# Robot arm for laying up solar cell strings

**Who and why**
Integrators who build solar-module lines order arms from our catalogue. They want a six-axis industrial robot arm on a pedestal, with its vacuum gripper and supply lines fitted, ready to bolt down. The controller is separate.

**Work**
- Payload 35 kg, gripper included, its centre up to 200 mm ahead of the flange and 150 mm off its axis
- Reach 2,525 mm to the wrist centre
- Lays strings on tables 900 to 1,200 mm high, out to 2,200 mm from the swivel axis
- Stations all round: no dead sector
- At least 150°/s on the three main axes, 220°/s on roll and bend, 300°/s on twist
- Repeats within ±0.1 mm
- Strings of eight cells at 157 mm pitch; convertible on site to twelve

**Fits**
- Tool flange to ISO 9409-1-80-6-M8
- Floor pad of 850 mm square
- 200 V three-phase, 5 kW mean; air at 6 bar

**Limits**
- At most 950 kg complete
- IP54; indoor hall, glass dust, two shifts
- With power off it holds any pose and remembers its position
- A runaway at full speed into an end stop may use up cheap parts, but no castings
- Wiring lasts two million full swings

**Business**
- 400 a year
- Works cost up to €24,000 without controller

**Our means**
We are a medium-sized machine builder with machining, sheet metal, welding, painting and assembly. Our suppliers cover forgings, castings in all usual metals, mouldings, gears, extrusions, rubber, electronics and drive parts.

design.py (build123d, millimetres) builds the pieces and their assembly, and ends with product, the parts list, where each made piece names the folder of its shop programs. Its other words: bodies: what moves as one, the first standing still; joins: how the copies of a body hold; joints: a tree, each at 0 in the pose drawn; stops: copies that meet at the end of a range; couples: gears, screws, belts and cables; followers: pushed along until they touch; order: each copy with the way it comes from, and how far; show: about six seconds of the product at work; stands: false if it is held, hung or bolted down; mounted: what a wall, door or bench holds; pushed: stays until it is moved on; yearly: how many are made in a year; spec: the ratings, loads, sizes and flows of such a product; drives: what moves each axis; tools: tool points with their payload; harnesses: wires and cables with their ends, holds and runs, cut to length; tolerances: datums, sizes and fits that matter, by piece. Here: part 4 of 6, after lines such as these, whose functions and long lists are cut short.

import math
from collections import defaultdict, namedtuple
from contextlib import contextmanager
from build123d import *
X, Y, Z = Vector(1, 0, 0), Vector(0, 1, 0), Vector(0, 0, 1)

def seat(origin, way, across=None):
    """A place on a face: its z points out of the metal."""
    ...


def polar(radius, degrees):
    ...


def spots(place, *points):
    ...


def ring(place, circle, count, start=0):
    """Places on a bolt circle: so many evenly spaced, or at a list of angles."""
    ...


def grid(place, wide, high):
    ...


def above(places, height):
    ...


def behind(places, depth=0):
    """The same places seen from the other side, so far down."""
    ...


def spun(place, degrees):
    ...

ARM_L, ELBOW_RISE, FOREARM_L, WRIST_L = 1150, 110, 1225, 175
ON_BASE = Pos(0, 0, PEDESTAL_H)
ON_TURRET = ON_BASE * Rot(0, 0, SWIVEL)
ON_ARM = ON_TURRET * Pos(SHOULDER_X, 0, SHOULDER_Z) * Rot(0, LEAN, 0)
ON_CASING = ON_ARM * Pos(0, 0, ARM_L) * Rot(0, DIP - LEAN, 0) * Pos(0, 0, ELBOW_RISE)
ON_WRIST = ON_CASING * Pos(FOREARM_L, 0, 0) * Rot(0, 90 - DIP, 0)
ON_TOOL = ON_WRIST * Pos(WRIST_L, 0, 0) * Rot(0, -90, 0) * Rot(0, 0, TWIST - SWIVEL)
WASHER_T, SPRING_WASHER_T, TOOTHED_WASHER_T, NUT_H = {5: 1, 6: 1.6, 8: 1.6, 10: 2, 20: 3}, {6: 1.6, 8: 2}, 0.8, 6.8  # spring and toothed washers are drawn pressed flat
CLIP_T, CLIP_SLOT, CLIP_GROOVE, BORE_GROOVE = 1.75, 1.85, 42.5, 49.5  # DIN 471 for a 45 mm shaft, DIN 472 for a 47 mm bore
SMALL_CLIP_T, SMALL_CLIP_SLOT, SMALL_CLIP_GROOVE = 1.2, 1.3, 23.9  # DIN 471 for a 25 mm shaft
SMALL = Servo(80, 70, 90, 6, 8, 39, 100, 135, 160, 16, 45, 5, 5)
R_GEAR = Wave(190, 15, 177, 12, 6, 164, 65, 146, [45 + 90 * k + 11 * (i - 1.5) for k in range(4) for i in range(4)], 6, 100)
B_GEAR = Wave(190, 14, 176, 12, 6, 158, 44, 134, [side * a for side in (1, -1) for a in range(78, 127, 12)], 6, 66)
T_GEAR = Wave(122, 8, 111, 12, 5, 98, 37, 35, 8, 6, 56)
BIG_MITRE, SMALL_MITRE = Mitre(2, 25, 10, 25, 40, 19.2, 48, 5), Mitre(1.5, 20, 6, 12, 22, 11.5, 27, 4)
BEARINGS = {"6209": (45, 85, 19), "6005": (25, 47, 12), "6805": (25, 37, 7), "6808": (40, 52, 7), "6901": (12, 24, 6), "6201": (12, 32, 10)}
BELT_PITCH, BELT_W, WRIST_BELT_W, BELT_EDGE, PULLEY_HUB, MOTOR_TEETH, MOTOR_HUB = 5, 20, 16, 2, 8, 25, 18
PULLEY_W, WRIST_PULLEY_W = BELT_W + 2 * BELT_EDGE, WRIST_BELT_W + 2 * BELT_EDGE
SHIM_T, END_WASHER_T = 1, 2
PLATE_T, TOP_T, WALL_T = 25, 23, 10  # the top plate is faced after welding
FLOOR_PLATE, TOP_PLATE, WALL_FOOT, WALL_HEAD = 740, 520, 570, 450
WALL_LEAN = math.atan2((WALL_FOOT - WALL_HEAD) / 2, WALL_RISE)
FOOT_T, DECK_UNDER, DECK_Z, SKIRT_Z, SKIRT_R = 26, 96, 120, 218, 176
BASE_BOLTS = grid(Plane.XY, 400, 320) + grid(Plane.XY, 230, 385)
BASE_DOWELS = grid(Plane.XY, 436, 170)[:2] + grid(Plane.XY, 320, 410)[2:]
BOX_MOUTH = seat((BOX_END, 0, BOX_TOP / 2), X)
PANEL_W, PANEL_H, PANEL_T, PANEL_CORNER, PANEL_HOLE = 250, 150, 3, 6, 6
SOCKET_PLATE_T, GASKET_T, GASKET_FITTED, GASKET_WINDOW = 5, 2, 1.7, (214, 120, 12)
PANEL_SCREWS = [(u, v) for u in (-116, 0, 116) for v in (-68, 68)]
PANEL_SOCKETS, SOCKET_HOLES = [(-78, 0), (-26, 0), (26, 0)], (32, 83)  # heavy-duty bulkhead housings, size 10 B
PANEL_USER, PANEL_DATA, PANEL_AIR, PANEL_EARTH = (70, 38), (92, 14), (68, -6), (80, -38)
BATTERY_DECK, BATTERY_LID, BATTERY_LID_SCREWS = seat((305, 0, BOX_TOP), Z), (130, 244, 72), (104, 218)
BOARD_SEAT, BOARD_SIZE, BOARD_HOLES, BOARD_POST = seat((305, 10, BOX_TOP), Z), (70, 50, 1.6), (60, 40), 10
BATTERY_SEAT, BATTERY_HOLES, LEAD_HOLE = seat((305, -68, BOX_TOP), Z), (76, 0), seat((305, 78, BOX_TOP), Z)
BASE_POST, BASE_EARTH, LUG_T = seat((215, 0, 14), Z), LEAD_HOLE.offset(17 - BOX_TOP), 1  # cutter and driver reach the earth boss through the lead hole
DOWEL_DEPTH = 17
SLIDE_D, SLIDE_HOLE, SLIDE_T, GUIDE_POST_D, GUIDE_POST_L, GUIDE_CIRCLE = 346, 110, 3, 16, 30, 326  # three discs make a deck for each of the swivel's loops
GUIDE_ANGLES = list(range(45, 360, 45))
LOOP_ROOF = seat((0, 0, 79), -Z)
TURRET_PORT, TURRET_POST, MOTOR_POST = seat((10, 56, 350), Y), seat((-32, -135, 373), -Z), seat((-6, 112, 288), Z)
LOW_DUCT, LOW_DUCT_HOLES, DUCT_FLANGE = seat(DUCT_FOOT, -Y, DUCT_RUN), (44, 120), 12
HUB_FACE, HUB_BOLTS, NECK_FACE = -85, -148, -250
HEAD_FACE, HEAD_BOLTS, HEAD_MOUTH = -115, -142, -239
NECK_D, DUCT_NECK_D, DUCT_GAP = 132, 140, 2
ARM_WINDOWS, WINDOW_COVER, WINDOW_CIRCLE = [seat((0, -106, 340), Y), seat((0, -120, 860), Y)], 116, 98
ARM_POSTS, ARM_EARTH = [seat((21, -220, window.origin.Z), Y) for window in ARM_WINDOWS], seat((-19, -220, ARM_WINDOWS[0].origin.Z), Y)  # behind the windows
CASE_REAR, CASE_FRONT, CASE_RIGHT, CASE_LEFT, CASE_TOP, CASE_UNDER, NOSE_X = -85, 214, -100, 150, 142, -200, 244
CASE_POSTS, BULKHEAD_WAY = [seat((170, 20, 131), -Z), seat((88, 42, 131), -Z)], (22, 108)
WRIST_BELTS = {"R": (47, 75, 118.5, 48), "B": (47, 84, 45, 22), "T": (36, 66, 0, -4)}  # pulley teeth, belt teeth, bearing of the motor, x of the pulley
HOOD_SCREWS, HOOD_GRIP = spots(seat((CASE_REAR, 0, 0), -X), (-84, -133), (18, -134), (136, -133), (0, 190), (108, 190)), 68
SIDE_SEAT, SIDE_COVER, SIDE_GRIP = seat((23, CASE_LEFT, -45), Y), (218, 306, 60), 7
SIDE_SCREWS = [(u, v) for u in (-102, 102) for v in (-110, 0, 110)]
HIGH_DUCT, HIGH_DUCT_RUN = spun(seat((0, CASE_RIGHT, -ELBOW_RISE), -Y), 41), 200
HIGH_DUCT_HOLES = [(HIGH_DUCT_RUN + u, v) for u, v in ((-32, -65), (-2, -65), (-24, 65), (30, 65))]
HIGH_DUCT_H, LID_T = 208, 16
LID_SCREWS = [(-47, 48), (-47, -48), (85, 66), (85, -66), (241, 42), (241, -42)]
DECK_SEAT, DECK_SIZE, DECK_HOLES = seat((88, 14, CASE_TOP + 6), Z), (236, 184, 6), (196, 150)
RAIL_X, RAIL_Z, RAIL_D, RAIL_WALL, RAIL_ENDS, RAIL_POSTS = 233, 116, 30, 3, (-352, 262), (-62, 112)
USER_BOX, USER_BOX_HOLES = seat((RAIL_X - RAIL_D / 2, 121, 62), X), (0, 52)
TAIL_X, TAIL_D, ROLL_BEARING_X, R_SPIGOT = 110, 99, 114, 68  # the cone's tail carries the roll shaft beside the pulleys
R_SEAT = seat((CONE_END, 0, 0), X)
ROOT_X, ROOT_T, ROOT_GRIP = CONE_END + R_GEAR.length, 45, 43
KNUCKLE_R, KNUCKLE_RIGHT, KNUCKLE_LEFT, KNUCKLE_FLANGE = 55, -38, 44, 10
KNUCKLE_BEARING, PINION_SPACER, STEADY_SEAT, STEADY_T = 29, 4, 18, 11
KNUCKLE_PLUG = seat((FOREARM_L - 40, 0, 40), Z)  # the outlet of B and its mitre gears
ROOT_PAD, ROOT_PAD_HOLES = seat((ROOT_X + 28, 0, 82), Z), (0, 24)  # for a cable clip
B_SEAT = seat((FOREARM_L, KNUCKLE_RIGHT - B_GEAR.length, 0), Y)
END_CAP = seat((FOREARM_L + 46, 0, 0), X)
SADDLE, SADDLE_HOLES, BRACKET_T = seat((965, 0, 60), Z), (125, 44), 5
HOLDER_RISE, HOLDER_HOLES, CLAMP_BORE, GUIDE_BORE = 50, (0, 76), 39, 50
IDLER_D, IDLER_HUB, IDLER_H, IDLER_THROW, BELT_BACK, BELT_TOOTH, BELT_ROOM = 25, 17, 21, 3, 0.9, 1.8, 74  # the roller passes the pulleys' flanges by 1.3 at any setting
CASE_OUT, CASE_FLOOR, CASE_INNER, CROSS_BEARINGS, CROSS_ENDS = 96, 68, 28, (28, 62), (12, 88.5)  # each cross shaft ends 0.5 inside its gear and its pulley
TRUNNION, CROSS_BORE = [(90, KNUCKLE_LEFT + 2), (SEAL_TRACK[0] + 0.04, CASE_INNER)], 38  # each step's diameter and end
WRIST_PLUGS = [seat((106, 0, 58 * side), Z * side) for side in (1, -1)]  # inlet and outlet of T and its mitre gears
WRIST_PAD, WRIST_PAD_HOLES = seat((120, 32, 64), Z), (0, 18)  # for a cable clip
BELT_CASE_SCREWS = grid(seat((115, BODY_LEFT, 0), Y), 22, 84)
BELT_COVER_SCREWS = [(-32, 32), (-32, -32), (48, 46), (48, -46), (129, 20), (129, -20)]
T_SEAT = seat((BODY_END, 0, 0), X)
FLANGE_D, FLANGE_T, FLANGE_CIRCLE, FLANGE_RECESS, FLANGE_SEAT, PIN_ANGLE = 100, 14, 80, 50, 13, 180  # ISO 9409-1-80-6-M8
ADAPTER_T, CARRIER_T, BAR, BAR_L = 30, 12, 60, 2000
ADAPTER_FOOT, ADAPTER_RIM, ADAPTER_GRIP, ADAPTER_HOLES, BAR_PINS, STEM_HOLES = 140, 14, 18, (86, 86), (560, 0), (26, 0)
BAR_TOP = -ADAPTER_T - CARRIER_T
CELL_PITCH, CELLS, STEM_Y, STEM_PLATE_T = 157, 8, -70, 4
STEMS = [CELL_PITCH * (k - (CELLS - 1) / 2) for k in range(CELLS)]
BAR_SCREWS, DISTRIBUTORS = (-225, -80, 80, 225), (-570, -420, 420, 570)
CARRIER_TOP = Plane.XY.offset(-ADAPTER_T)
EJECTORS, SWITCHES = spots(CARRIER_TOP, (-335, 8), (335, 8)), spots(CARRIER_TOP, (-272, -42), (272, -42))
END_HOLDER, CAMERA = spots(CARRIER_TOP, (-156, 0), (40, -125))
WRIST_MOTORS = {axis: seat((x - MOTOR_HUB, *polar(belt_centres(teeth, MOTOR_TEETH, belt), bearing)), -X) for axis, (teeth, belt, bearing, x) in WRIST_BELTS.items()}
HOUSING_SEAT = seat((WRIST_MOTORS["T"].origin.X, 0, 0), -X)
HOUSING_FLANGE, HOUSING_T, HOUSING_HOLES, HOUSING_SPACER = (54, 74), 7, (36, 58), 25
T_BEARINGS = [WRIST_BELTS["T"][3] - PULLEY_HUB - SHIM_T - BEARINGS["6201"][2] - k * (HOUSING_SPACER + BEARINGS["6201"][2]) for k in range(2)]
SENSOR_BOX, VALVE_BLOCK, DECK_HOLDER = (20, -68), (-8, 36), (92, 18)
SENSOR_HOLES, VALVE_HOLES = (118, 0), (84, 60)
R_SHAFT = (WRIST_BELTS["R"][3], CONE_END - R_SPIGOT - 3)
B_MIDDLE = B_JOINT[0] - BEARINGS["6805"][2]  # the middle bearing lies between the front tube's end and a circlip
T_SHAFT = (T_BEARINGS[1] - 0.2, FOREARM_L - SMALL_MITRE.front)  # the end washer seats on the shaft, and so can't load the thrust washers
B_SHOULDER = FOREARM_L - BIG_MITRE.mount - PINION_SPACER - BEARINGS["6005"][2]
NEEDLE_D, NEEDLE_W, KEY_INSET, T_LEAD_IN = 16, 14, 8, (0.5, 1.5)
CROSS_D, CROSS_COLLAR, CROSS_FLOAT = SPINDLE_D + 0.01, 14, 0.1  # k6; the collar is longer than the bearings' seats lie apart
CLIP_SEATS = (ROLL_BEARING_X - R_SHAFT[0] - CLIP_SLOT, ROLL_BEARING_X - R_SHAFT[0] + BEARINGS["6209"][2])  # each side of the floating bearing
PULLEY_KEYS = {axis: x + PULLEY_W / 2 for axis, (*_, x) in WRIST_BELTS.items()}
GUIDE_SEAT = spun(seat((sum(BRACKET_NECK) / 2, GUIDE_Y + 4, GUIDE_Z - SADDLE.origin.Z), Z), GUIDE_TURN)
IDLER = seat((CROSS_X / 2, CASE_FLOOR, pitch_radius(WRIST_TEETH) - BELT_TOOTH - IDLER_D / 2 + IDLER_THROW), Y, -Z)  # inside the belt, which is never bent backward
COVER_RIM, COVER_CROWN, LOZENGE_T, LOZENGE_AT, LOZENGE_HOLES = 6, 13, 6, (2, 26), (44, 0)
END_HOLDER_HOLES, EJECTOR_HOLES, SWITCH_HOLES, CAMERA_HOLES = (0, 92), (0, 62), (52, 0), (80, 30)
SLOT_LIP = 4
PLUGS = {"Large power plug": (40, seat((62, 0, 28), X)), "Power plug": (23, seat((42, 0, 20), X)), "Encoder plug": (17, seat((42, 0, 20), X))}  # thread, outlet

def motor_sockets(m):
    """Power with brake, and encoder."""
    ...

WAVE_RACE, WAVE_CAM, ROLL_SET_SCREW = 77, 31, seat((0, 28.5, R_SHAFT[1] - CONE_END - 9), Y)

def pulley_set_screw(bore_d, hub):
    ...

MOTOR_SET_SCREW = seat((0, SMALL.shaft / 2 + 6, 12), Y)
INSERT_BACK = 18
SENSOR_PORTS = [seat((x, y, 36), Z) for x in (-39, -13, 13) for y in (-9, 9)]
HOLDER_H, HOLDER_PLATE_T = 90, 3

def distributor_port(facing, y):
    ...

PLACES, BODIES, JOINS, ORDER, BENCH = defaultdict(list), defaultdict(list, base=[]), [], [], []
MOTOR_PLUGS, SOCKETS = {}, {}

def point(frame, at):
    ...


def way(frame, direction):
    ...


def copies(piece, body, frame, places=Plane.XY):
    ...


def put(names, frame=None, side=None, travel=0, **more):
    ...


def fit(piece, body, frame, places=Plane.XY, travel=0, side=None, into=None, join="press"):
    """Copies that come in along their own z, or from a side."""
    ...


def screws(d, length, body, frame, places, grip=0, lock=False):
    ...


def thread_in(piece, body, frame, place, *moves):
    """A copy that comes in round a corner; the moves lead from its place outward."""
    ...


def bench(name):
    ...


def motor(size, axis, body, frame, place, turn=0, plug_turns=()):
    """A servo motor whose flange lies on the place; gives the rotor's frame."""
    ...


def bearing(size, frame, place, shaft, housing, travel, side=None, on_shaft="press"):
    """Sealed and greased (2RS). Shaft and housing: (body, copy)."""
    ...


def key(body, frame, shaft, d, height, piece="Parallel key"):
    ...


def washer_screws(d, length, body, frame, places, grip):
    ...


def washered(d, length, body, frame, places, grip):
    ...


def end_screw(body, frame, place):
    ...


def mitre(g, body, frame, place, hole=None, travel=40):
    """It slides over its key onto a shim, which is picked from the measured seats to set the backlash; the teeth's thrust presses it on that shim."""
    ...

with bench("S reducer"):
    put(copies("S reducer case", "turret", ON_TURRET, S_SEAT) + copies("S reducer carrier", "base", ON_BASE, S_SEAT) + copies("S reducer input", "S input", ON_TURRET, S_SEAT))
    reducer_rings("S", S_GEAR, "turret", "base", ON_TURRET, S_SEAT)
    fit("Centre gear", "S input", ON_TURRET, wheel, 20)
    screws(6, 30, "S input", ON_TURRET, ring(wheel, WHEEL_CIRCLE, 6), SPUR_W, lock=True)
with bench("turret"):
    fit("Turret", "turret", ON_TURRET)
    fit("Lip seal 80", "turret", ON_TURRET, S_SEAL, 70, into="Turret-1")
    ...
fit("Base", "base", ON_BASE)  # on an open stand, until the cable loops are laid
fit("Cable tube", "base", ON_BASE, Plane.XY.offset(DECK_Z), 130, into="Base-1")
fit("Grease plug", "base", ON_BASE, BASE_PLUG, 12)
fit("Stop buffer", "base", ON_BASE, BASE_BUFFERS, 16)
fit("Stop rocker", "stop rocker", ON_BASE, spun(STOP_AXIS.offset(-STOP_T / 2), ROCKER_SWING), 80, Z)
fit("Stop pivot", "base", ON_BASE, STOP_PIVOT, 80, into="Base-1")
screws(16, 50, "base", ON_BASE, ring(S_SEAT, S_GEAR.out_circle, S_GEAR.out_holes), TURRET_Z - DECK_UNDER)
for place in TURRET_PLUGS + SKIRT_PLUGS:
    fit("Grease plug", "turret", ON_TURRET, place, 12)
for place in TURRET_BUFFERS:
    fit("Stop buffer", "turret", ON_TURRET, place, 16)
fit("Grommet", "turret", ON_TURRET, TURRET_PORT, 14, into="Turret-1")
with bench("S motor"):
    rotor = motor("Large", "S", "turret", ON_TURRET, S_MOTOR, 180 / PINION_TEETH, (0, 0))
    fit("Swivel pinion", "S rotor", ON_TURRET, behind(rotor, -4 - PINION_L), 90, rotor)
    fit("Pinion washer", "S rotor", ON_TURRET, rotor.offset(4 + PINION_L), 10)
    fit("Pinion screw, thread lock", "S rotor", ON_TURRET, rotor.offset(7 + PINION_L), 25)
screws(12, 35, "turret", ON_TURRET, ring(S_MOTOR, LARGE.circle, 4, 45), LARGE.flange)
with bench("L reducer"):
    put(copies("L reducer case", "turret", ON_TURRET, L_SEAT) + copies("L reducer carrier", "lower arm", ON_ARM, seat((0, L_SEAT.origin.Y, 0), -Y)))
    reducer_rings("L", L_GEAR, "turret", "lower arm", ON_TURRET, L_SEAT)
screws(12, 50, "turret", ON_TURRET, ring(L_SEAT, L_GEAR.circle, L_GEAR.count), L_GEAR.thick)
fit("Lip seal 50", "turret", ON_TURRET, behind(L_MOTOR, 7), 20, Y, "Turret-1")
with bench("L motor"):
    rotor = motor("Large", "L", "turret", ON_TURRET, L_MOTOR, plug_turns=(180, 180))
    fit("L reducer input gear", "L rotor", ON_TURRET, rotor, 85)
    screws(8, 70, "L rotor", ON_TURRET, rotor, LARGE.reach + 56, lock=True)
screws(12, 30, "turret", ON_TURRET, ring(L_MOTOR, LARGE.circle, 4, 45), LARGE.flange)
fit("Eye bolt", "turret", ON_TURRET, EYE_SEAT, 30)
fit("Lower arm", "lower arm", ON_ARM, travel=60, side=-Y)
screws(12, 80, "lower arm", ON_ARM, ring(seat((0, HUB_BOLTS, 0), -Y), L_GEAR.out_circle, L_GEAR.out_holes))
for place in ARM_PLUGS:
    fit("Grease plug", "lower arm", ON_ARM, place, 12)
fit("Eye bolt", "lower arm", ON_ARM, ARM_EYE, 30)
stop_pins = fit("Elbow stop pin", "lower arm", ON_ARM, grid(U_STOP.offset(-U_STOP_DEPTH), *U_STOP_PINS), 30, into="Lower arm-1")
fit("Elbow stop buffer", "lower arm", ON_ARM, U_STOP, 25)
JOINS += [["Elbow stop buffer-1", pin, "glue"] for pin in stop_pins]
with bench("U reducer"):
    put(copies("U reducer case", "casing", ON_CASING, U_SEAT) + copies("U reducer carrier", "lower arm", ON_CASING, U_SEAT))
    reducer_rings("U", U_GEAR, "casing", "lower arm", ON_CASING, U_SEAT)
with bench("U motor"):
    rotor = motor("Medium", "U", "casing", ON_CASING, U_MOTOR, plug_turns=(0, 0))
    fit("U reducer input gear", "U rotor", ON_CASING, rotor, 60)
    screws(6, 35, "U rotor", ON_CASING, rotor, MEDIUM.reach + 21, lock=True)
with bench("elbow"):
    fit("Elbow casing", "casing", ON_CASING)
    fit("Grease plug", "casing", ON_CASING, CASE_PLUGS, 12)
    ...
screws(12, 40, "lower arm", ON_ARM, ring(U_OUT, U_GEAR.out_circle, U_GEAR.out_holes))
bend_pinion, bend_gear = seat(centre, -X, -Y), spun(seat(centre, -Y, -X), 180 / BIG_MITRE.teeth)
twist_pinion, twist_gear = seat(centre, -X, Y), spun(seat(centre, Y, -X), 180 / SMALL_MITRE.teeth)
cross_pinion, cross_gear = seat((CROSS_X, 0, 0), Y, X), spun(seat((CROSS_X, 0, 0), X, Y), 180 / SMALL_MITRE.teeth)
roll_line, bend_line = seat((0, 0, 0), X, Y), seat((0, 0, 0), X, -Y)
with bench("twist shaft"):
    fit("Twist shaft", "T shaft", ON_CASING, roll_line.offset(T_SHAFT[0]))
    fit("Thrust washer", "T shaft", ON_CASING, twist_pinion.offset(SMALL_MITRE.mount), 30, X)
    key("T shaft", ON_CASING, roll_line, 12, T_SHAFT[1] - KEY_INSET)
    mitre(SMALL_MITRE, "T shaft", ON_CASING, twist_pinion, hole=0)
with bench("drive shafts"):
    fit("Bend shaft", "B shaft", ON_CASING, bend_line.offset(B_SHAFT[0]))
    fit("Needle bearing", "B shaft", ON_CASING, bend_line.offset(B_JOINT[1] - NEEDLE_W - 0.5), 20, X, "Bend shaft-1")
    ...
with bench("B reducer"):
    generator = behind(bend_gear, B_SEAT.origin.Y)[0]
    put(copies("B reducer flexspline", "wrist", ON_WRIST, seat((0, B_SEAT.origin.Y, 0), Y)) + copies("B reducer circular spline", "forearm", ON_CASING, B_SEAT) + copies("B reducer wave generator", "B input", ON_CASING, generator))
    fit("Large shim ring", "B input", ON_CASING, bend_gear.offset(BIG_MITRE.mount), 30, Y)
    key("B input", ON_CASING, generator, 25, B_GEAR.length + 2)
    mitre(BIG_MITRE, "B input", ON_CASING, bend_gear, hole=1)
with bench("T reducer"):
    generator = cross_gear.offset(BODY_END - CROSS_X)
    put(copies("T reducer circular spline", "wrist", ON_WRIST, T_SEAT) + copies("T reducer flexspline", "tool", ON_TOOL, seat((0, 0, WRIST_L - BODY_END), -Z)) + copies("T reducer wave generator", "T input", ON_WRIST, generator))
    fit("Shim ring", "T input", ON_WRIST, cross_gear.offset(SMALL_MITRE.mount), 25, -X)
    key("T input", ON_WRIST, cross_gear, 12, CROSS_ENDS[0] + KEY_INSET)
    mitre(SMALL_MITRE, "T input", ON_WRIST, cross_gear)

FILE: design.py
with bench("belt case"):
    fit("Belt case", "wrist", ON_WRIST)
    fit("Seal track", "wrist", ON_WRIST, seat((0, TRUNNION[0][1], 0), -Y), 25, into="Belt case-1")
    for body, frame, line in (("T upper cross", ON_CASING, twist_gear), ("T lower cross", ON_WRIST, cross_pinion)):
        shaft = f"Cross shaft-{len(PLACES['Cross shaft']) + 1}"
        fit("Lip seal 14", "wrist", frame, behind(line, 1 - CROSS_BEARINGS[1]), 45, Y, "Belt case-1")
        bearing("6901", frame, line.offset(CROSS_BEARINGS[1] + CROSS_FLOAT), (body, shaft), ("wrist", "Belt case-1"), 40, Y)
        fit("Cross shaft", body, frame, line.offset(CROSS_ENDS[0]), 70, -Y)
        bearing("6901", frame, line.offset(CROSS_BEARINGS[0]), (body, shaft), ("wrist", "Belt case-1"), 30, -Y)
        pulley = line.offset(CASE_FLOOR + CROSS_FLOAT + SHIM_T)
        fit("Shim ring", body, frame, line.offset(SMALL_MITRE.mount), 25, -Y)
        fit("Shim ring", body, frame, pulley.offset(-SHIM_T), 30)
        key(body, frame, line, 12, CROSS_ENDS[0] + KEY_INSET)
        key(body, frame, line, 12, CROSS_ENDS[1] - WRIST_PULLEY_W / 2, "Pulley key")
        mitre(SMALL_MITRE, body, frame, line)
        fit("Wrist pulley", body, frame, pulley, 30)
        end_screw(body, frame, pulley.offset(WRIST_PULLEY_W))
    put(copies("Wrist belt", "wrist", ON_WRIST, seat((0, pulley.origin.Y + BELT_EDGE, 0), Y)), in_place="threaded")  # it is endless, and slides on with both pulleys
    put(copies("Idler hub", "wrist", ON_WRIST, IDLER) + copies("Idler roller", "wrist", ON_WRIST, IDLER), ON_WRIST, Y, 30)
    screws(5, 30, "wrist", ON_WRIST, IDLER, IDLER_H, lock=True)
with bench("forearm"):
    fit("Forearm", "forearm", ON_CASING)
    fit("Lip seal 30", "forearm", ON_CASING, roll_line.offset(B_SHOULDER - 8), 140, into="Forearm-1")
    put(["@drive shafts"], ON_CASING, X, 1280)
    fit("Bore circlip", "forearm", ON_CASING, roll_line.offset(B_SHOULDER + BEARINGS["6005"][2] + 0.05), 120, X, "Forearm-1", "snap")
    mitre(BIG_MITRE, "B shaft", ON_CASING, bend_pinion, hole=0, travel=120)  # the key reaches its set screw through the grease outlet
    put(["@twist shaft"], ON_CASING, X, 1360)
    fit("Steady ring", "forearm", ON_CASING, roll_line.offset(ROOT_X + STEADY_SEAT - STEADY_T), 610, -X, "Forearm-1")
    bearing("6805", ON_CASING, roll_line.offset(B_MIDDLE), ("B shaft", "Bend shaft-1"), ("forearm", "Steady ring-1"), 610, -X)
    fit("Small circlip", "B shaft", ON_CASING, roll_line.offset(B_MIDDLE - (SMALL_CLIP_SLOT + SMALL_CLIP_T) / 2), 610, -X, "Bend shaft-1", "snap")
    bearing("6808", ON_CASING, seat((FOREARM_L, KNUCKLE_BEARING, 0), Y), ("wrist", "Seal track-1"), ("forearm", "Forearm-1"), 25)
    fit("Lip seal 40", "forearm", ON_CASING, seat((FOREARM_L, KNUCKLE_LEFT - 0.5, 0), -Y), 12, Y, "Forearm-1")
    fit("Grease plug", "forearm", ON_CASING, KNUCKLE_PLUG, 12)
    fit("Sealing cap", "forearm", ON_CASING, END_CAP, 20, into="Forearm-1")
    fit("Wrist body", "wrist", ON_WRIST, travel=220, side=X)
    for plug in WRIST_PLUGS:
        fit("Grease plug", "wrist", ON_WRIST, plug, 12)
    screws(4, 8, "wrist", ON_WRIST, grid(WRIST_PAD, *WRIST_PAD_HOLES))
    put(["@B reducer"], ON_WRIST, -Y, 80)
    screws(6, 25, "forearm", ON_CASING, ring(B_SEAT, B_GEAR.out_circle, B_GEAR.out_holes), B_GEAR.length + KNUCKLE_FLANGE)
    cheek = seat((0, B_SEAT.origin.Y, 0), -Y)
    fit("Cheek cover", "wrist", ON_WRIST, cheek, 10)
    screws(6, 35, "wrist", ON_WRIST, ring(cheek, B_GEAR.circle, B_GEAR.count, 15), COVER_RIM)
    lozenge = spots(cheek.offset(COVER_CROWN), LOZENGE_AT)[0]
    fit("Grease port plate", "wrist", ON_WRIST, lozenge, 10)
    screws(4, 12, "wrist", ON_WRIST, grid(lozenge, *LOZENGE_HOLES), LOZENGE_T)
    fit("Grease plug", "wrist", ON_WRIST, lozenge.offset(LOZENGE_T), 12)
    put(["@belt case"], ON_WRIST, Y, 60)
    screws(6, 30, "wrist", ON_WRIST, BELT_CASE_SCREWS, 20)
    fit("Belt cover", "wrist", ON_WRIST, seat((0, CASE_OUT, 0), Y), 10)
    screws(4, 10, "wrist", ON_WRIST, spots(seat((0, CASE_OUT, 0), Y), *BELT_COVER_SCREWS), PANEL_T)
    put(["@T reducer"], ON_WRIST, X, 70)
    screws(5, 16, "wrist", ON_WRIST, ring(T_SEAT, T_GEAR.circle, T_GEAR.count, 15), T_GEAR.thick)
    with bench("tool flange"):  # the pin is pressed in with the flange's back on the anvil, so no force reaches the reducer
        fit("Tool flange", "tool", ON_TOOL)
        fit("Flange pin", "tool", ON_TOOL, ring(Plane.XY.offset(-8), FLANGE_CIRCLE, 1, PIN_ANGLE), 12, -Z, "Tool flange-1")
    put(["@tool flange"], ON_TOOL, -Z, 20)
    screws(6, 20, "tool", ON_TOOL, ring(seat((0, 0, FLANGE_SEAT), -Z), T_GEAR.out_circle, T_GEAR.out_holes), lock=True)
    with bench("R reducer"):
        put(copies("R reducer flexspline", "casing", ON_CASING, R_SEAT) + copies("R reducer circular spline", "forearm", ON_CASING, R_SEAT) + copies("R reducer wave generator", "R shaft", ON_CASING, R_SEAT))
        with bench("roll shaft"):
            fit("Roll shaft", "R shaft", ON_CASING, roll_line.offset(R_SHAFT[0]))
            rear_clip, front_clip = (roll_line.offset(R_SHAFT[0] + z + (CLIP_SLOT - CLIP_T) / 2) for z in CLIP_SEATS)
            fit("Circlip", "R shaft", ON_CASING, front_clip, 300, X, "Roll shaft-1", "snap")
            bearing("6209", ON_CASING, roll_line.offset(ROLL_BEARING_X), ("R shaft", "Roll shaft-1"), ("casing", "Root cone-1"), 100, -X)
            fit("Circlip", "R shaft", ON_CASING, rear_clip, 80, -X, "Roll shaft-1", "snap")
            bearing("6805", ON_CASING, roll_line.offset(R_SHAFT[0]), ("B shaft", "Bend shaft-1"), ("R shaft", "Roll shaft-1"), 12, -X, "glue")  # retaining compound on the g6 end
            key("R shaft", ON_CASING, roll_line, 45, R_SHAFT[1] - KEY_INSET)
        put(["@roll shaft"], ON_CASING, -X, 30)
        fit("Set screw M5, thread lock", "R shaft", ON_CASING * R_SEAT.location, ROLL_SET_SCREW, 12)
    put(["@R reducer"], ON_CASING, -X, 600)
    for place in ring(R_SEAT, R_GEAR.out_circle, R_GEAR.out_holes):
        washer_screws(6, 60, "forearm", ON_CASING, place, R_GEAR.length + ROOT_GRIP)
    for axis, line, bore_d in (("R", roll_line, 45), ("B", bend_line, 25), ("T", roll_line, 12)):
        pulley = line.offset(WRIST_BELTS[axis][3])
        if axis == "T":
            fit("Thrust washer", "T shaft", ON_CASING, pulley.offset(PULLEY_W), 90, -X)
            pulley = behind(pulley, -PULLEY_W)[0]
        if axis == "B":  # keeps the roll shaft's inner bearing in, with 0.5 for heat
            fit("Spacer ring", "B shaft", ON_CASING, pulley.offset(PULLEY_W), 120, -X)
        key(f"{axis} shaft", ON_CASING, line, bore_d, PULLEY_KEYS[axis], "Pulley key")
        fit(f"{axis} pulley", f"{axis} shaft", ON_CASING, pulley, 150, -X)
        fit("Set screw M5, thread lock", f"{axis} shaft", ON_CASING * pulley.location, pulley_set_screw(bore_d, axis != "B"), 30)
put(["@forearm"], ON_CASING, X, 530)

for place in ring(R_SEAT, R_GEAR.circle, R_GEAR.count, 15):
    screws(6, 30, "casing", ON_CASING, place, R_GEAR.thick)

# Wrist motors and their belts, which are endless, and go in round the end of the shafts. Each motor is pulled along its slot with 330 N, and then screwed tight
for axis, place in WRIST_MOTORS.items():
    with bench(f"{axis} motor"):
        rotor = motor("Small", axis, "casing", ON_CASING, place)
        fit("Motor pulley", f"{axis} rotor", ON_CASING, rotor, 50)
        fit("Set screw M5, thread lock", f"{axis} rotor", ON_CASING * rotor.location, MOTOR_SET_SCREW, 10)
    put([f"@{axis} motor"], ON_CASING, -X, 200)
    washer_screws(5, 20, "casing", ON_CASING, ring(place, SMALL.circle, 4, 45), SMALL.flange)
    put(copies(f"{axis} belt", "casing", ON_CASING, spun(roll_line.offset(WRIST_BELTS[axis][3] + BELT_EDGE), WRIST_BELTS[axis][2])), in_place="threaded")
fit("Twist bearing housing", "casing", ON_CASING, HOUSING_SEAT, 180)  # the T belt is tensioned once these bearings are in
washer_screws(5, 20, "casing", ON_CASING, grid(HOUSING_SEAT, *HOUSING_HOLES), HOUSING_T)
for spacer, x in zip(("Shim ring", "Spacer sleeve"), T_BEARINGS):
    fit(spacer, "T shaft", ON_CASING, roll_line.offset(x + BEARINGS["6201"][2]), 180, -X)
    bearing("6201", ON_CASING, roll_line.offset(x), ("T shaft", "Twist shaft-1"), ("casing", "Twist bearing housing-1"), 180, -X)
end_screw("T shaft", ON_CASING, seat((T_SHAFT[0], 0, 0), -X))

# Cable ways
thread_in("Tie post", "turret", ON_TURRET, TURRET_POST, Z * -18, X * 32, Y * -200)
fit("Shoulder V-ring", "lower arm", ON_ARM, seat((0, NECK_FACE - DUCT_GAP, 0), Y), 12, -Y, "Lower arm-1")
with bench("elbow duct"):
    fit("Elbow duct", "casing", ON_CASING, HIGH_DUCT)
    fit("Elbow V-ring", "casing", ON_CASING, HIGH_DUCT.offset(CASE_RIGHT - HEAD_MOUTH), 12, Y, "Elbow duct-1")
put(["@elbow duct"], ON_CASING, -Y, 20)
screws(8, 25, "casing", ON_CASING, spots(HIGH_DUCT, *HIGH_DUCT_HOLES), DUCT_FLANGE)
thread_in("Tie post", "base", ON_BASE, BASE_POST, Z * 20, X * 215)
EARTH_SCREW, = fit("Earth screw M6x16", "base", ON_BASE, BASE_EARTH.offset(LUG_T), 160)  # the earth lugs lie on bare spot faces, in contact grease
fit("Tie post", "turret", ON_TURRET, MOTOR_POST, 14)
fit("Tie post", "lower arm", ON_ARM, ARM_POSTS, 130)
thread_in("Tie post", "casing", ON_CASING, CASE_POSTS[1], Z * -55, Y * 200)
ARM_EARTH_SCREW, = fit("Earth screw M6x16", "lower arm", ON_ARM, ARM_EARTH.offset(LUG_T), 130)
fit("Board post", "base", ON_BASE, grid(BOARD_SEAT, *BOARD_HOLES), 10)
fit("Backup board", "base", ON_BASE, BOARD_SEAT.offset(BOARD_POST), 10)
screws(3, 6, "base", ON_BASE, grid(BOARD_SEAT, *BOARD_HOLES), BOARD_POST + BOARD_SIZE[2])
fit("Encoder battery", "base", ON_BASE, BATTERY_SEAT, 10)
screws(4, 10, "base", ON_BASE, grid(BATTERY_SEAT, *BATTERY_HOLES), 3)

# The swivel's loops are laid from below, in the open, each inside a ring of posts; the next disc then shuts it in
for k in range(3):
    deck = LOOP_ROOF.offset(k * (SLIDE_T + GUIDE_POST_L))
    fit("Slide disc", "base", ON_BASE, deck, 90)
    if k < 2:
        fit("Guide post", "base", ON_BASE, ring(deck.offset(SLIDE_T), GUIDE_CIRCLE, GUIDE_ANGLES), 20)
fit("Base floor", "base", ON_BASE, deck.offset(SLIDE_T), 20)
screws(6, 14, "base", ON_BASE, ring(deck, GUIDE_CIRCLE, GUIDE_ANGLES), SLIDE_T + PANEL_T, lock=True)

# The harnesses are drawn in and tied through the open ports and windows; the shoulder duct hangs loose on them until then. The covers follow
fit("Shoulder duct", "turret", ON_TURRET, LOW_DUCT, 20)
screws(8, 25, "turret", ON_TURRET, grid(LOW_DUCT, *LOW_DUCT_HOLES), DUCT_FLANGE)
for window in ARM_WINDOWS:
    fit("Window cover", "lower arm", ON_ARM, window, 10)
    screws(5, 12, "lower arm", ON_ARM, ring(window, WINDOW_CIRCLE, 4, 45), PANEL_T)
panel = BOX_MOUTH.offset(GASKET_FITTED + SOCKET_PLATE_T)
with bench("connector plate"):
    fit("Connector plate", "base", ON_BASE, BOX_MOUTH.offset(GASKET_FITTED))
    for name, place in zip(("2BC", "1BC", "3BC"), spots(panel, *PANEL_SOCKETS)):
        parts = {"1BC": ("Signal socket", "Signal insert"), "2BC": ("Power socket", "Power insert"), "3BC": ("Bulkhead socket", "Socket insert")}[name]
        SOCKETS[name] = *put([copies(part, "base", ON_BASE, place)[0] for part in parts], ON_BASE, X, 25), place
        screws(4, 8, "base", ON_BASE, grid(place, *SOCKET_HOLES), 4)
    for piece, nut, at in (("User socket", "Lock nut M20", PANEL_USER), ("Data socket", "Lock nut M16", PANEL_DATA), ("Air inlet", "Lock nut M16", PANEL_AIR)):
        fit(piece, "base", ON_BASE, spots(panel, at), 30)
        fit(nut, "base", ON_BASE, behind(spots(panel, at), SOCKET_PLATE_T), 25)
    EARTH_BOLT, = fit("Earth bolt", "base", ON_BASE, spots(panel, PANEL_EARTH), 52)
    earth_nut, earth_lugs = behind(spots(panel, PANEL_EARTH), SOCKET_PLATE_T + TOOTHED_WASHER_T)[0], []
    fit("Toothed washer M8", "base", ON_BASE, earth_nut.offset(-TOOTHED_WASHER_T), 50)
    fit("Nut M8", "base", ON_BASE, earth_nut, 50)
    for _ in range(3):  # each lug has its own washers and nut
        earth_lugs.append(earth_nut.offset(NUT_H))
        earth_nut = earth_lugs[-1].offset(LUG_T + WASHER_T[8] + SPRING_WASHER_T[8])
        fit("Washer M8", "base", ON_BASE, earth_lugs[-1].offset(LUG_T), 50)
        fit("Spring washer M8", "base", ON_BASE, earth_nut.offset(-SPRING_WASHER_T[8]), 50)
        fit("Nut M8", "base", ON_BASE, earth_nut, 50)
fit("Connector gasket", "base", ON_BASE, BOX_MOUTH, 10)
put(["@connector plate"], ON_BASE, X, 40)
screws(5, 16, "base", ON_BASE, spots(panel, *PANEL_SCREWS))
fit("Battery cover", "base", ON_BASE, BATTERY_DECK, 40)
for place in grid(BATTERY_DECK, *BATTERY_LID_SCREWS):
    screws(5, 70, "base", ON_BASE, place, BATTERY_LID[2] - 10)
fit("Duct lid", "casing", ON_CASING, HIGH_DUCT.offset(HIGH_DUCT_H), 20)
screws(5, 16, "casing", ON_CASING, spots(HIGH_DUCT, *LID_SCREWS), HIGH_DUCT_H + 6)
fit("Motor hood", "casing", ON_CASING, travel=160, side=-X)
screws(6, 80, "casing", ON_CASING, HOOD_SCREWS, HOOD_GRIP)
fit("Side cover", "casing", ON_CASING, SIDE_SEAT, 60)
screws(5, 16, "casing", ON_CASING, spots(SIDE_SEAT, *SIDE_SCREWS), SIDE_GRIP)

# Pedestal, MAG welded; the finished arm is lowered onto it
with bench("pedestal"):
    fit("Floor plate", "base", Pos())
    wall_foot = Plane((0, WALL_T * math.cos(WALL_LEAN) - WALL_FOOT / 2, PLATE_T), X, (0, -math.cos(WALL_LEAN), math.sin(WALL_LEAN)))
    for k in range(4):
        fit("Pedestal wall", "base", Rot(0, 0, 90 * k), wall_foot, 60, -Y, "Floor plate-1", "weld")
        JOINS += [[f"Pedestal wall-{k + 1}", f"Pedestal wall-{(k + 1) % 4 + 1}", "weld"], [f"Pedestal wall-{k + 1}", "Top plate-1", "weld"]]
    fit("Top plate", "base", ON_BASE, Plane.XY.offset(-TOP_T), 30)
    fit("Base pin", "base", ON_BASE, above(BASE_DOWELS[::3], -DOWEL_DEPTH), 50, into="Top plate-1")
put(["@pedestal"], ON_BASE, -Z, 50)
for place in above(BASE_BOLTS, FOOT_T):
    thread_in("Washer M20", "base", ON_BASE, place, Z * 55, Y * math.copysign(120, place.origin.Y))
    screws(20, 50, "base", ON_BASE, place, WASHER_T[20])

# Dress pack
rail = seat((RAIL_X, 0, RAIL_Z), Y)
fit("Guard rail", "casing", ON_CASING, rail, 20, X)
rail_feet = [seat((RAIL_X - RAIL_D / 2, y, RAIL_Z), X) for y in RAIL_POSTS]
fit("Rail sleeve", "casing", ON_CASING, rail_feet, 35, into="Guard rail-1")
washered(6, 40, "casing", ON_CASING, rail_feet, RAIL_D)
for place in (behind(rail, -RAIL_ENDS[0]), rail.offset(RAIL_ENDS[1])):
    fit("Tube plug", "casing", ON_CASING, place, 15, into="Guard rail-1")
fit("User box", "casing", ON_CASING, USER_BOX, 10)
screws(5, 12, "casing", ON_CASING, grid(USER_BOX, *USER_BOX_HOLES), 5)
fit("Equipment plate", "casing", ON_CASING, DECK_SEAT, 10)
screws(6, 16, "casing", ON_CASING, grid(DECK_SEAT, *DECK_HOLES), DECK_SIZE[2])
sensor_box, valve_block, deck_holder = spots(DECK_SEAT.offset(DECK_SIZE[2]), SENSOR_BOX, VALVE_BLOCK, DECK_HOLDER)
fit("Sensor box", "casing", ON_CASING, sensor_box, 10)
screws(5, 35, "casing", ON_CASING, grid(sensor_box, *SENSOR_HOLES), 29)
fit("Sensor plug", "casing", ON_CASING * sensor_box.location, SENSOR_PORTS, 12)
fit("Valve block", "casing", ON_CASING, valve_block, 10)
screws(5, 16, "casing", ON_CASING, grid(valve_block, *VALVE_HOLES), 10)
fit("Conduit holder", "casing", ON_CASING, deck_holder, 10)
fit("Holder plate", "casing", ON_CASING, deck_holder.offset(HOLDER_H), 10)
screws(6, 100, "casing", ON_CASING, grid(deck_holder, *HOLDER_HOLES), HOLDER_H + HOLDER_PLATE_T)
screws(5, 12, "forearm", ON_CASING, grid(ROOT_PAD, *ROOT_PAD_HOLES))
fit("Conduit bracket", "forearm", ON_CASING, SADDLE, 10)
screws(6, 14, "forearm", ON_CASING, grid(SADDLE, *SADDLE_HOLES), BRACKET_T, lock=True)
ON_BRACKET = ON_CASING * SADDLE.location
fit("Conduit guide", "forearm", ON_BRACKET, GUIDE_SEAT, 10)
screws(6, 22, "forearm", ON_BRACKET, grid(GUIDE_SEAT, *HOLDER_HOLES), 10)
fit("Nut M6", "forearm", ON_BRACKET, behind(grid(GUIDE_SEAT, *HOLDER_HOLES), BRACKET_T), 12)

# Gripper
under_bar, bar_top = seat((0, 0, BAR_TOP - BAR), -Z), Plane.XY.offset(BAR_TOP)
fit("Tool adapter", "tool", ON_TOOL, travel=15, side=-Z)
screws(8, 30, "tool", ON_TOOL, behind(ring(Plane.XY, FLANGE_CIRCLE, 6, 30)), ADAPTER_GRIP)
with bench("bar"):
    fit("Gripper bar", "tool", ON_TOOL, Plane.XY.offset(BAR_TOP - BAR / 2))
    for side, row in ((bar_top, BAR_SCREWS + DISTRIBUTORS), (under_bar, [x + way_on * STEM_HOLES[0] / 2 for x in STEMS for way_on in (-1, 1)])):
        for x in sorted(row, key=abs):
            fit("Slot nut", "tool", ON_TOOL, spots(side.offset(-SLOT_LIP), (x, 0)), BAR_L / 2 + 20 - abs(x), X * math.copysign(1, x))
    for side in (-1, 1):
        fit("Bar end cap", "tool", ON_TOOL, seat((side * BAR_L / 2, 0, BAR_TOP - BAR / 2), X * side), 15, into="Gripper bar-1")
    fit("Scale strip", "tool", ON_TOOL, seat((0, -BAR / 2, BAR_TOP - BAR + 12), -Y), 5, into="Gripper bar-1", join="glue")
with bench("gripper"):
    fit("Gripper plate", "tool", ON_TOOL, bar_top)
    fit("Flange pin", "tool", ON_TOOL, ring(CARRIER_TOP.offset(-10), FLANGE_CIRCLE, 1, PIN_ANGLE), 12, Z, "Gripper plate-1")
    fit("Flange pin", "tool", ON_TOOL, grid(bar_top.offset(-5), *BAR_PINS), 14, -Z, "Gripper plate-1")  # these two key the bar by its slot
    put(["@bar"], ON_TOOL, -Z, 20)
    screws(8, 22, "tool", ON_TOOL, spots(CARRIER_TOP, *[(x, 0) for x in BAR_SCREWS]))
    distributors = spots(bar_top, *[(x, 0) for x in DISTRIBUTORS])
    fit("Vacuum distributor", "tool", ON_TOOL, distributors, 10)
    screws(8, 40, "tool", ON_TOOL, distributors, 30)
    for k, (x, place) in enumerate(zip(DISTRIBUTORS, distributors)):
        for facing, y in ((-1, 0), (1, 0), (1, 24)) if abs(x) == max(DISTRIBUTORS) else ((-1, 0), (-1, 24)):
            fit("Blanking plug", "tool", ON_TOOL * place.location, distributor_port(facing * math.copysign(1, x), y), 14, into=f"Vacuum distributor-{k + 1}")
    stem_plates = spots(Plane.XY.offset(BAR_TOP - BAR - STEM_PLATE_T), *[(x, 0) for x in STEMS])
    stems = [spots(place, (0, STEM_Y))[0] for place in stem_plates]
    fit("Stem bracket", "tool", ON_TOOL, stem_plates, 10, -Z)
    screws(8, 14, "tool", ON_TOOL, [h for place in behind(stem_plates) for h in grid(place, *STEM_HOLES)], lock=True)
    for place in stems:
        put(copies("Suction stem", "tool", ON_TOOL, place) + copies("Suction cup", "tool", ON_TOOL, place), ON_TOOL, -Z, 60)
    fit("Stem nut", "tool", ON_TOOL, above(stems, STEM_PLATE_T), 52)
    fit("Conduit end holder", "tool", ON_TOOL, END_HOLDER, 10)
    screws(6, 16, "tool", ON_TOOL, grid(END_HOLDER, *END_HOLDER_HOLES), 8)
    for piece, places, holes in (("Vacuum ejector", EJECTORS, EJECTOR_HOLES), ("Vacuum switch", SWITCHES, SWITCH_HOLES)):
        fit(piece, "tool", ON_TOOL, places, 10)
        screws(5, 16, "tool", ON_TOOL, [h for place in places for h in grid(place, *holes)], 6)
    camera = behind(CAMERA, CARRIER_T)[0]
    put(copies("Camera", "tool", ON_TOOL, camera) + copies("Camera lens", "tool", ON_TOOL, camera), ON_TOOL, -Y, 70)
    screws(4, 20, "tool", ON_TOOL, grid(CAMERA, *CAMERA_HOLES))
put(["@gripper"], ON_TOOL, -Z, 20)
screws(8, 25, "tool", ON_TOOL, behind(grid(bar_top, *ADAPTER_HOLES)))


# ---- Wiring. The drives, brake outputs and stop circuit are in the controller's cabinet; its cables plug into the base.
# Rails: socket 1BC, 5 V 0.15 A and a serial pair to each of the six encoders, by a screened cable each. Every screen has a contact of its own at both ends:
#   the encoder's frame earth, and in 1BC the screen of the controller's cable. The user cable's screen passes on pin 17;
#   socket 2BC, 200 V three-phase to the S and L motors (21 and 33 A rms at the joints' rated torque; 52 and 84 A for a fraction of a second), and 24 V 0.8 A to each brake;
#   socket 3BC, 200 V three-phase to the U motor (11 A rms, 28 A peak) and the R, B and T motors (3.4 and 10 A), and 24 V to each brake (0.8 and 0.3 A);
#   earth, from the M8 bolt to both power sockets, the base, the lower arm and each motor, whose flange bonds the turret or the casing;
#   lithium pack, 3.6 V through the backup board to twin crimps in 1BC, and on inside each encoder's screen;
#   user socket, 24 V 1.5 A and 14 signals, data socket, and air inlet, 6 bar, to the user box on the elbow.
#   From there six signals go by the sensor box to the five valves and the pressure switch; the other eight and the Ethernet go by the manifold's terminal box
#   through the conduit: suck, blow and the vacuum switch's answer for each ejector, trigger and ready for the camera.
# The motors' cores are single fine-stranded wires, loose in their braid; outside the turret they run in sealed conduit, by a Y piece, up to the plugs' glands.
# For the swivel each bundle lies in a greased loop round its axis, on a deck of its own inside the base.
def led(frame, *points):
    return [point(frame, Vector(p)) for p in points]


def end(copy, by, frame, place, **more):
    return {"on": copy, "by": by, "at": point(frame, place), "out": way(frame, place), "row": way(frame, place.x_dir), **more}


def hold(frame, at, along, **how):
    return {**how, "at": point(frame, Vector(at)), "along": way(frame, Vector(along).normalized())}


def hose(colour, d, start, finish):
    return {"kind": f"{colour} PU hose {d}x{d - 2}", "d": d, "colour": colour, "from": start, "to": finish}


VALVE_NETS = [f"valve {k}" for k in range(1, 6)] + ["pressure ok"]
EJECTOR_NETS, CAMERA_NETS = [[f"suck {k}", f"blow {k}", f"vacuum {k} ok"] for k in (1, 2)], ["camera trigger", "camera ready"]
TOOL_NETS = EJECTOR_NETS[0] + EJECTOR_NETS[1] + CAMERA_NETS
CORE_COLOURS = ("brown", "blue", "black", "white", "grey", "pink", "violet", "orange", "red", "green", "yellow")


def signal_cable(start, finish, signals, d=4.4, colour="black", amps=0.4):
    """24 V on pin 1, 0 V on pin 3, and the signals on 4, 2, 5 and on."""
    nets = ["+24V", "0V", *signals]
    return {"kind": f"{len(nets)}x0.25 robot cable", "d": d, "colour": colour, "from": start, "to": finish,
            "cores": [[net, str(pin), str(pin), core, amps if pin in (1, 3) else 0.05] for net, pin, core in zip(nets, (1, 3, 4, 2, *range(5, 18)), 2 * CORE_COLOURS)]}


def data_cable(start, finish):
    return {"kind": "Cat5e screened torsion robot cable", "d": 6, "colour": "green", "from": start, "to": finish}


def earth_wire(start, finish, mm2):
    return ["PE", start, finish, f"{mm2} mm2 PTFE flex green-yellow"]


def swivel_loop(outer_r, inner_r, z, eighths):
    """Part of a spiral in the base: it winds up and opens as the turret swings, and gives the twist length."""
    return led(ON_BASE, *[(*polar(outer_r + (inner_r - outer_r) * (k / (eighths - 1)) ** 3, -45 * (k + 1)), z) for k in range(eighths)])


def earth_lug(k, toward):
    return end(EARTH_BOLT, "ring M8", ON_BASE, Plane(earth_lugs[k].origin, -X, Vector(toward)))


arm_ends = {name: end(socket, f"heavy-duty {pins}", ON_BASE, behind(place, INSERT_BACK)[0], drawn=insert, keyed="coding pins", amps=amps, mm2=mm2, fitted_in_place=True)
            for (name, (socket, insert, place)), (pins, amps, mm2) in zip(SOCKETS.items(), ((12, 40, 10), (42, 10, 2.5), (24, 16, 4)))}  # the crimped contacts snap in once the harness is drawn in
user_back, data_back, air_back = behind(spots(panel, PANEL_USER, PANEL_DATA, PANEL_AIR), 14)
box_cable, box_data, box_air = behind(spots(USER_BOX, (1, 8.5), (1, -8.5), (-12, 0)))
arm_ends.update({
    "user": end("User socket-1", "M12 17", ON_BASE, user_back), "data": end("Data socket-1", "M12 4", ON_BASE, data_back), "air": end("Air inlet-1", "fitting", ON_BASE, air_back),
    "earth": earth_lug(2, (0, -1, 1)), "earth splice": hold(ON_BASE, (300, 22, 40), -X, by="splice"),
    "arm earth": end(ARM_EARTH_SCREW, "ring M6", ON_ARM, Plane(ARM_EARTH.origin, Y, Z)),
    "box": end("User box-1", "M12 17", ON_CASING, box_cable), "box data": end("User box-1", "M12 4", ON_CASING, box_data), "box air": end("User box-1", "fitting", ON_CASING, box_air),
    "J3": {"board": "Backup board-1", "ref": "J3", "keyed": "both carry the same nets", "fitted_in_place": True},
    "J4": {"board": "Backup board-1", "ref": "J4", "keyed": "both carry the same nets", "fitted_in_place": True}})
for (axis, piece), (plug, frame) in MOTOR_PLUGS.items():
    size, copy = ("Medium", 1) if axis == "U" else ("Large", 1 + (axis == "L"))
    (kind, part), (thread, outlet) = ("encoder", "encoder") if piece == "Encoder plug" else ("power", "stator"), PLUGS[piece]
    arm_ends[f"{axis} {kind}"] = end(f"{size} motor {part}-{copy}", f"M{thread} {8 if kind == 'encoder' else 6}", frame, outlet, drawn=plug, keyed="length and label")
for k, (axis, place) in enumerate(WRIST_MOTORS.items()):
    for kind, part, by, socket in zip(("power", "encoder"), ("brake", "encoder"), ("Mini-Fit 2x3", "Micro-Fit 2x4"), motor_sockets(SMALL)):
        arm_ends[f"{axis} {kind}"] = end(f"Small motor {part}-{k + 1}", by, ON_CASING * behind(place)[0].location, socket, keyed="length and label")
user_cable = signal_cable("user", "box", VALVE_NETS + TOOL_NETS + ["user screen"], 7.4, amps=1.5) | {"kind": "17x0.25 screened robot cable, sixteen cores and a drain"}
arm_cables = [hose("red", 8, "air", "box air"), user_cable, data_cable("data", "box data")]
power_wires = [earth_wire("2BC.12", "earth splice.1", 10), earth_wire("earth splice.1", "earth.1", 10)]
arm_wires = [earth_wire("3BC.24", "earth splice.1", 2.5), earth_wire("earth splice.1", "earth.1", 2.5), earth_wire("earth splice.1", "arm earth.1", 2.5)]
for k, (axis, (mm2, amps, brake_amps)) in enumerate(zip("SLURBT", [(6, 21, 0.8), (10, 33, 0.8), (2.5, 11, 0.8)] + 3 * [(0.75, 3.4, 0.3)])):
    (socket, first, wires), backup = ("2BC", 5 * k, power_wires) if axis in "SL" else ("3BC", 5 * (k - 2), arm_wires), ("J3", "J4")[k // 3]
    cores = [(phase, pin, f"{mm2} mm2 PTFE flex 600 V {colour}", amps) for phase, pin, colour in zip("UVW", (1, 2, 3), ("red", "white", "black"))]
    cores += [(f"brake{pole}", pin, f"{1.5 if axis in 'SL' else 0.5} mm2 PTFE flex 600 V {colour}", brake_amps) for pole, pin, colour in (("+", 5, "orange"), ("-", 6, "grey"))]
    wires += [[f"{axis} {net}", f"{socket}.{first + n}", f"{axis} power.{pin}", size, load] for n, (net, pin, size, load) in enumerate(cores, 1)]
    wires.append(earth_wire("earth splice.1", f"{axis} power.4", mm2))
    arm_wires += [[net, f"{backup}.{2 * (k % 3) + pin}", f"1BC.{7 * k + 4 + pin}", f"AWG26 flex {colour}", 0.001] for pin, net, colour in ((1, "VBAT", "red"), (2, "GND", "black"))]
    nets = [f"{axis} {net}" for net in ("5V", "0V", "data+", "data-")] + ["VBAT", "GND", f"{axis} screen"]
    arm_cables.append({"kind": "7x0.14 screened robot cable, three twisted pairs and a drain", "d": 5, "from": "1BC", "to": f"{axis} encoder",
                       "cores": [[net, str(7 * k + pin), str(pin), colour, 0.15 if pin < 3 else 0.02] for pin, (net, colour) in enumerate(zip(nets, ("red", "black", "blue", "white", "orange", "grey", "green")), 1)]})

ON_LOW_DUCT, ON_HIGH_DUCT = ON_TURRET * LOW_DUCT.location, ON_CASING * HIGH_DUCT.location
# The wires of the two large motors are a bundle of their own, so that they stay cool
power_ends = {name: arm_ends.pop(name) for name in ("2BC", "S power", "L power")} | {"earth": earth_lug(0, (0, -1, -0.3)), "earth splice": hold(ON_BASE, (305, -30, 28), -X, by="splice")}
power_holds = {"base fork": hold(ON_BASE, (246.8, -10, 54), -X), "base": hold(ON_BASE, (218, -13, 54), (-1, -0.2, 0), tie="Tie post-3"),
               "port": hold(ON_TURRET, (14, 36, 346), (0, 1, 0.1)), "motors": hold(ON_TURRET, (12, 112, 333), (0, 1, 0.05), tie="Tie post-4")}
power_runs = [
    {"via": ["2BC", 215, *led(ON_BASE, (345, -80, 100), (300, -60, 105), (275, -25, 65)), "base fork"], "cover": "braid"},
    ["earth", 215, *led(ON_BASE, (372, 10, 28), (355, -55, 28)), "earth splice"], ["earth splice", 70, "base fork"], ["base fork", 29, "base"],
    {"via": ["base", 860, *swivel_loop(136, 95, 54, 4), *led(ON_BASE, (-45, 6, 66), (-12, -8, 130), (-4, -13, 260)), *led(ON_TURRET, (14, 10, 328)), "port"], "cover": "braid"},
    {"via": ["port", 78, "motors"], "cover": "conduit 17"},
    {"via": ["motors", 184, *led(ON_TURRET, (22, 162, 358), (15, 152, 412)), "S power"], "cover": "conduit 12"},
    {"via": ["motors", 155, *led(ON_TURRET, (18, 156, 354), (42, 171, 394)), "L power"], "cover": "conduit 14"}]
arm_holds = {
    "base fork": hold(ON_BASE, (240.5, 26, 39), (-1, -0.3, -0.2)), "base": hold(ON_BASE, (210, 17.5, 32), (-1, -0.3, -0.15), tie="Tie post-3"),
    "turret": hold(ON_TURRET, (-14, -135, 333), -Y, tie="Tie post-2"),
    "motors": hold(ON_TURRET, (-17, 112, 333), (0, 1, -0.2), tie="Tie post-4"),
    "arm low": hold(ON_ARM, (1, -184, 340), Z, tie="Tie post-5"), "arm high": hold(ON_ARM, (1, -184, 860), Z, tie="Tie post-6"),
    "casing": hold(ON_CASING, (152, 20, 92), Y, tie="Tie post-1"), "bulkhead": hold(ON_CASING, (85, 54.5, 110), (-1, -0.25, 0), tie="Tie post-7"),
    "hood": hold(ON_CASING, (-125, 19, 62), (-1, 0, -0.4))}
arm_runs = [
    *[{"via": [name, length, *led(ON_BASE, bow), "base fork"], **({"cover": "braid"} if name in SOCKETS else {})} for name, length, bow in (  # the tails' slack lets the plate come 60 off its seat
        ("1BC", 208, (315, -30, 118)), ("3BC", 202, (315, 20, 122)), ("user", 185, (305, 25, 122)), ("data", 180, (300, 95, 110)), ("air", 210, (315, 92, 36)))],
    ["earth splice", 66, "base fork"], ["earth", 165, *led(ON_BASE, (368, 20, 62), (345, -10, 50)), "earth splice"],
    *[{"via": [name, 260, *led(ON_BASE, (x, 50, 198), (x, 78, 170), (305, 78, 125), (290, 55, 72)), "base fork"], "cover": "sleeve"} for name, x in (("J3", 301), ("J4", 309))],
    ["base fork", 32, "base"],
    {"via": ["base", 900, *led(ON_BASE, (150, -20, 26)), *swivel_loop(135, 95, 26, 2), *led(ON_BASE, (-2, -28, 56), (10, 4, 130), (-6, 10, 260)), *led(ON_TURRET, (-6, -12, 320), (-14, -60, 352)), "turret"], "cover": "braid"},
    {"via": ["turret", 365, *led(ON_TURRET, (-6, -166, 340), (22, -166, 358), (34, -125, 366), (25, -20, 362), (-1, 56, 351)), "motors"], "cover": "braid"},
    {"via": ["motors", 305, *led(ON_TURRET, (-15, 175, 375), (0, 130, 490)), "S encoder"], "cover": "braid"},
    {"via": ["motors", 270, *led(ON_TURRET, (0, 220, 375)), "L encoder"], "cover": "braid"},
    {"via": ["turret", 835, *led(ON_LOW_DUCT, (0, 0, 0), (5, 0, 80), (60, 0, 120), (190, 0, 120), (245, 0, 85)), *led(ON_ARM, (0, -230, 5), (0, -185, 60), (0, -180, 200)), "arm low"], "cover": "braid"},
    {"via": ["arm low", 525, "arm high"], "cover": "braid"}, ["arm low", 135, *led(ON_ARM, (-12, -196, 395), (-26, -214, 390)), "arm earth"],
    {"via": ["arm high", 870, *led(ON_ARM, (0, -178, 1060), (0, -205, 1135)), *led(ON_HIGH_DUCT, (5, 0, 150), (55, 0, 186), (150, 0, 186), (198, 0, 140), (200, 0, 0)),
             *led(ON_CASING, (151, -45, 65)), "casing"], "cover": "braid"},
    {"via": ["casing", 225, *led(ON_CASING, (140, 90, 50), (112, 92, -25)), "U power"], "cover": "braid"}, ["casing", 285, *led(ON_CASING, (130, 100, 70), (90, 165, 20)), "U encoder"],
    ["casing", 140, *led(ON_CASING, (140, 98, 76)), "box"], ["casing", 146, *led(ON_CASING, (140, 98, 62)), "box data"], ["casing", 160, *led(ON_CASING, (155, 90, 65)), "box air"],
    {"via": ["casing", 100, *led(ON_CASING, (130, 58, 102)), "bulkhead", 232, *led(ON_CASING, (8, *BULKHEAD_WAY), (-70, 19, 90)), "hood"], "cover": "braid"},
    *[{"via": ["hood", length, *led(ON_CASING, *points), name], "cover": "braid"} for name, length, *points in (
        ("R power", 140, (-180, 0, 62), (-165, -14, 84)), ("R encoder", 195, (-195, 0, 50), (-190, -50, 78)),
        ("B power", 210, (-200, 50, 50), (-190, 112, 76)), ("B encoder", 180, (-195, 20, 50), (-212, 55, 72)),
        ("T power", 185, (-185, 40, 36), (-205, 100, 10)), ("T encoder", 195, (-205, 18, 20), (-230, 52, 4)))]]
HARNESSES = [
    {"name": "Arm", "after": "Guide post-14", "ends": arm_ends, "holds": arm_holds, "runs": arm_runs, "wires": arm_wires, "cables": arm_cables},
    {"name": "Main power", "after": "Guide post-7", "ends": power_ends, "holds": power_holds, "runs": power_runs, "wires": power_wires},
    {"name": "Earth strap", "after": "Encoder battery-1",  # bonds the base across the gasket
     "ends": {"plate": earth_lug(1, (0, -1, 0.3)), "base": end(EARTH_SCREW, "ring M6", ON_BASE, Plane(BASE_EARTH.origin, Z, Vector(0.2, -1, 0)))},
     "runs": [["plate", 170, *led(ON_BASE, (372, 10, 48), (332, 4, 22)), "base"]], "wires": [earth_wire("plate.1", "base.1", 10)]},
    {"name": "Battery", "after": "Encoder battery-1",
     "ends": {"pack": end("Encoder battery-1", "lead", ON_BASE * BATTERY_SEAT.location, seat((-12, 20, 12), Y)), "J1": {"board": "Backup board-1", "ref": "J1"}},
     "runs": [["pack", 70, *led(ON_BASE, (292, -22, 195)), "J1"]], "wires": [["BAT_A", "pack.1", "J1.1", "AWG24 red", 0.01], ["GND", "pack.2", "J1.2", "AWG24 black", 0.01]]}]

# Dress pack
ON_USER_BOX, ON_SENSORS, ON_VALVES = (ON_CASING * place.location for place in (USER_BOX, sensor_box, valve_block))
ON_END_HOLDER, ON_CAMERA = ON_TOOL * END_HOLDER.location, ON_TOOL * camera.location


def jumper(name, start, finish, length, points, cable):
    HARNESSES.append({"name": name, "ends": {"a": start, "b": finish}, "runs": [["a", length, *points, "b"]], "cables": [cable]})
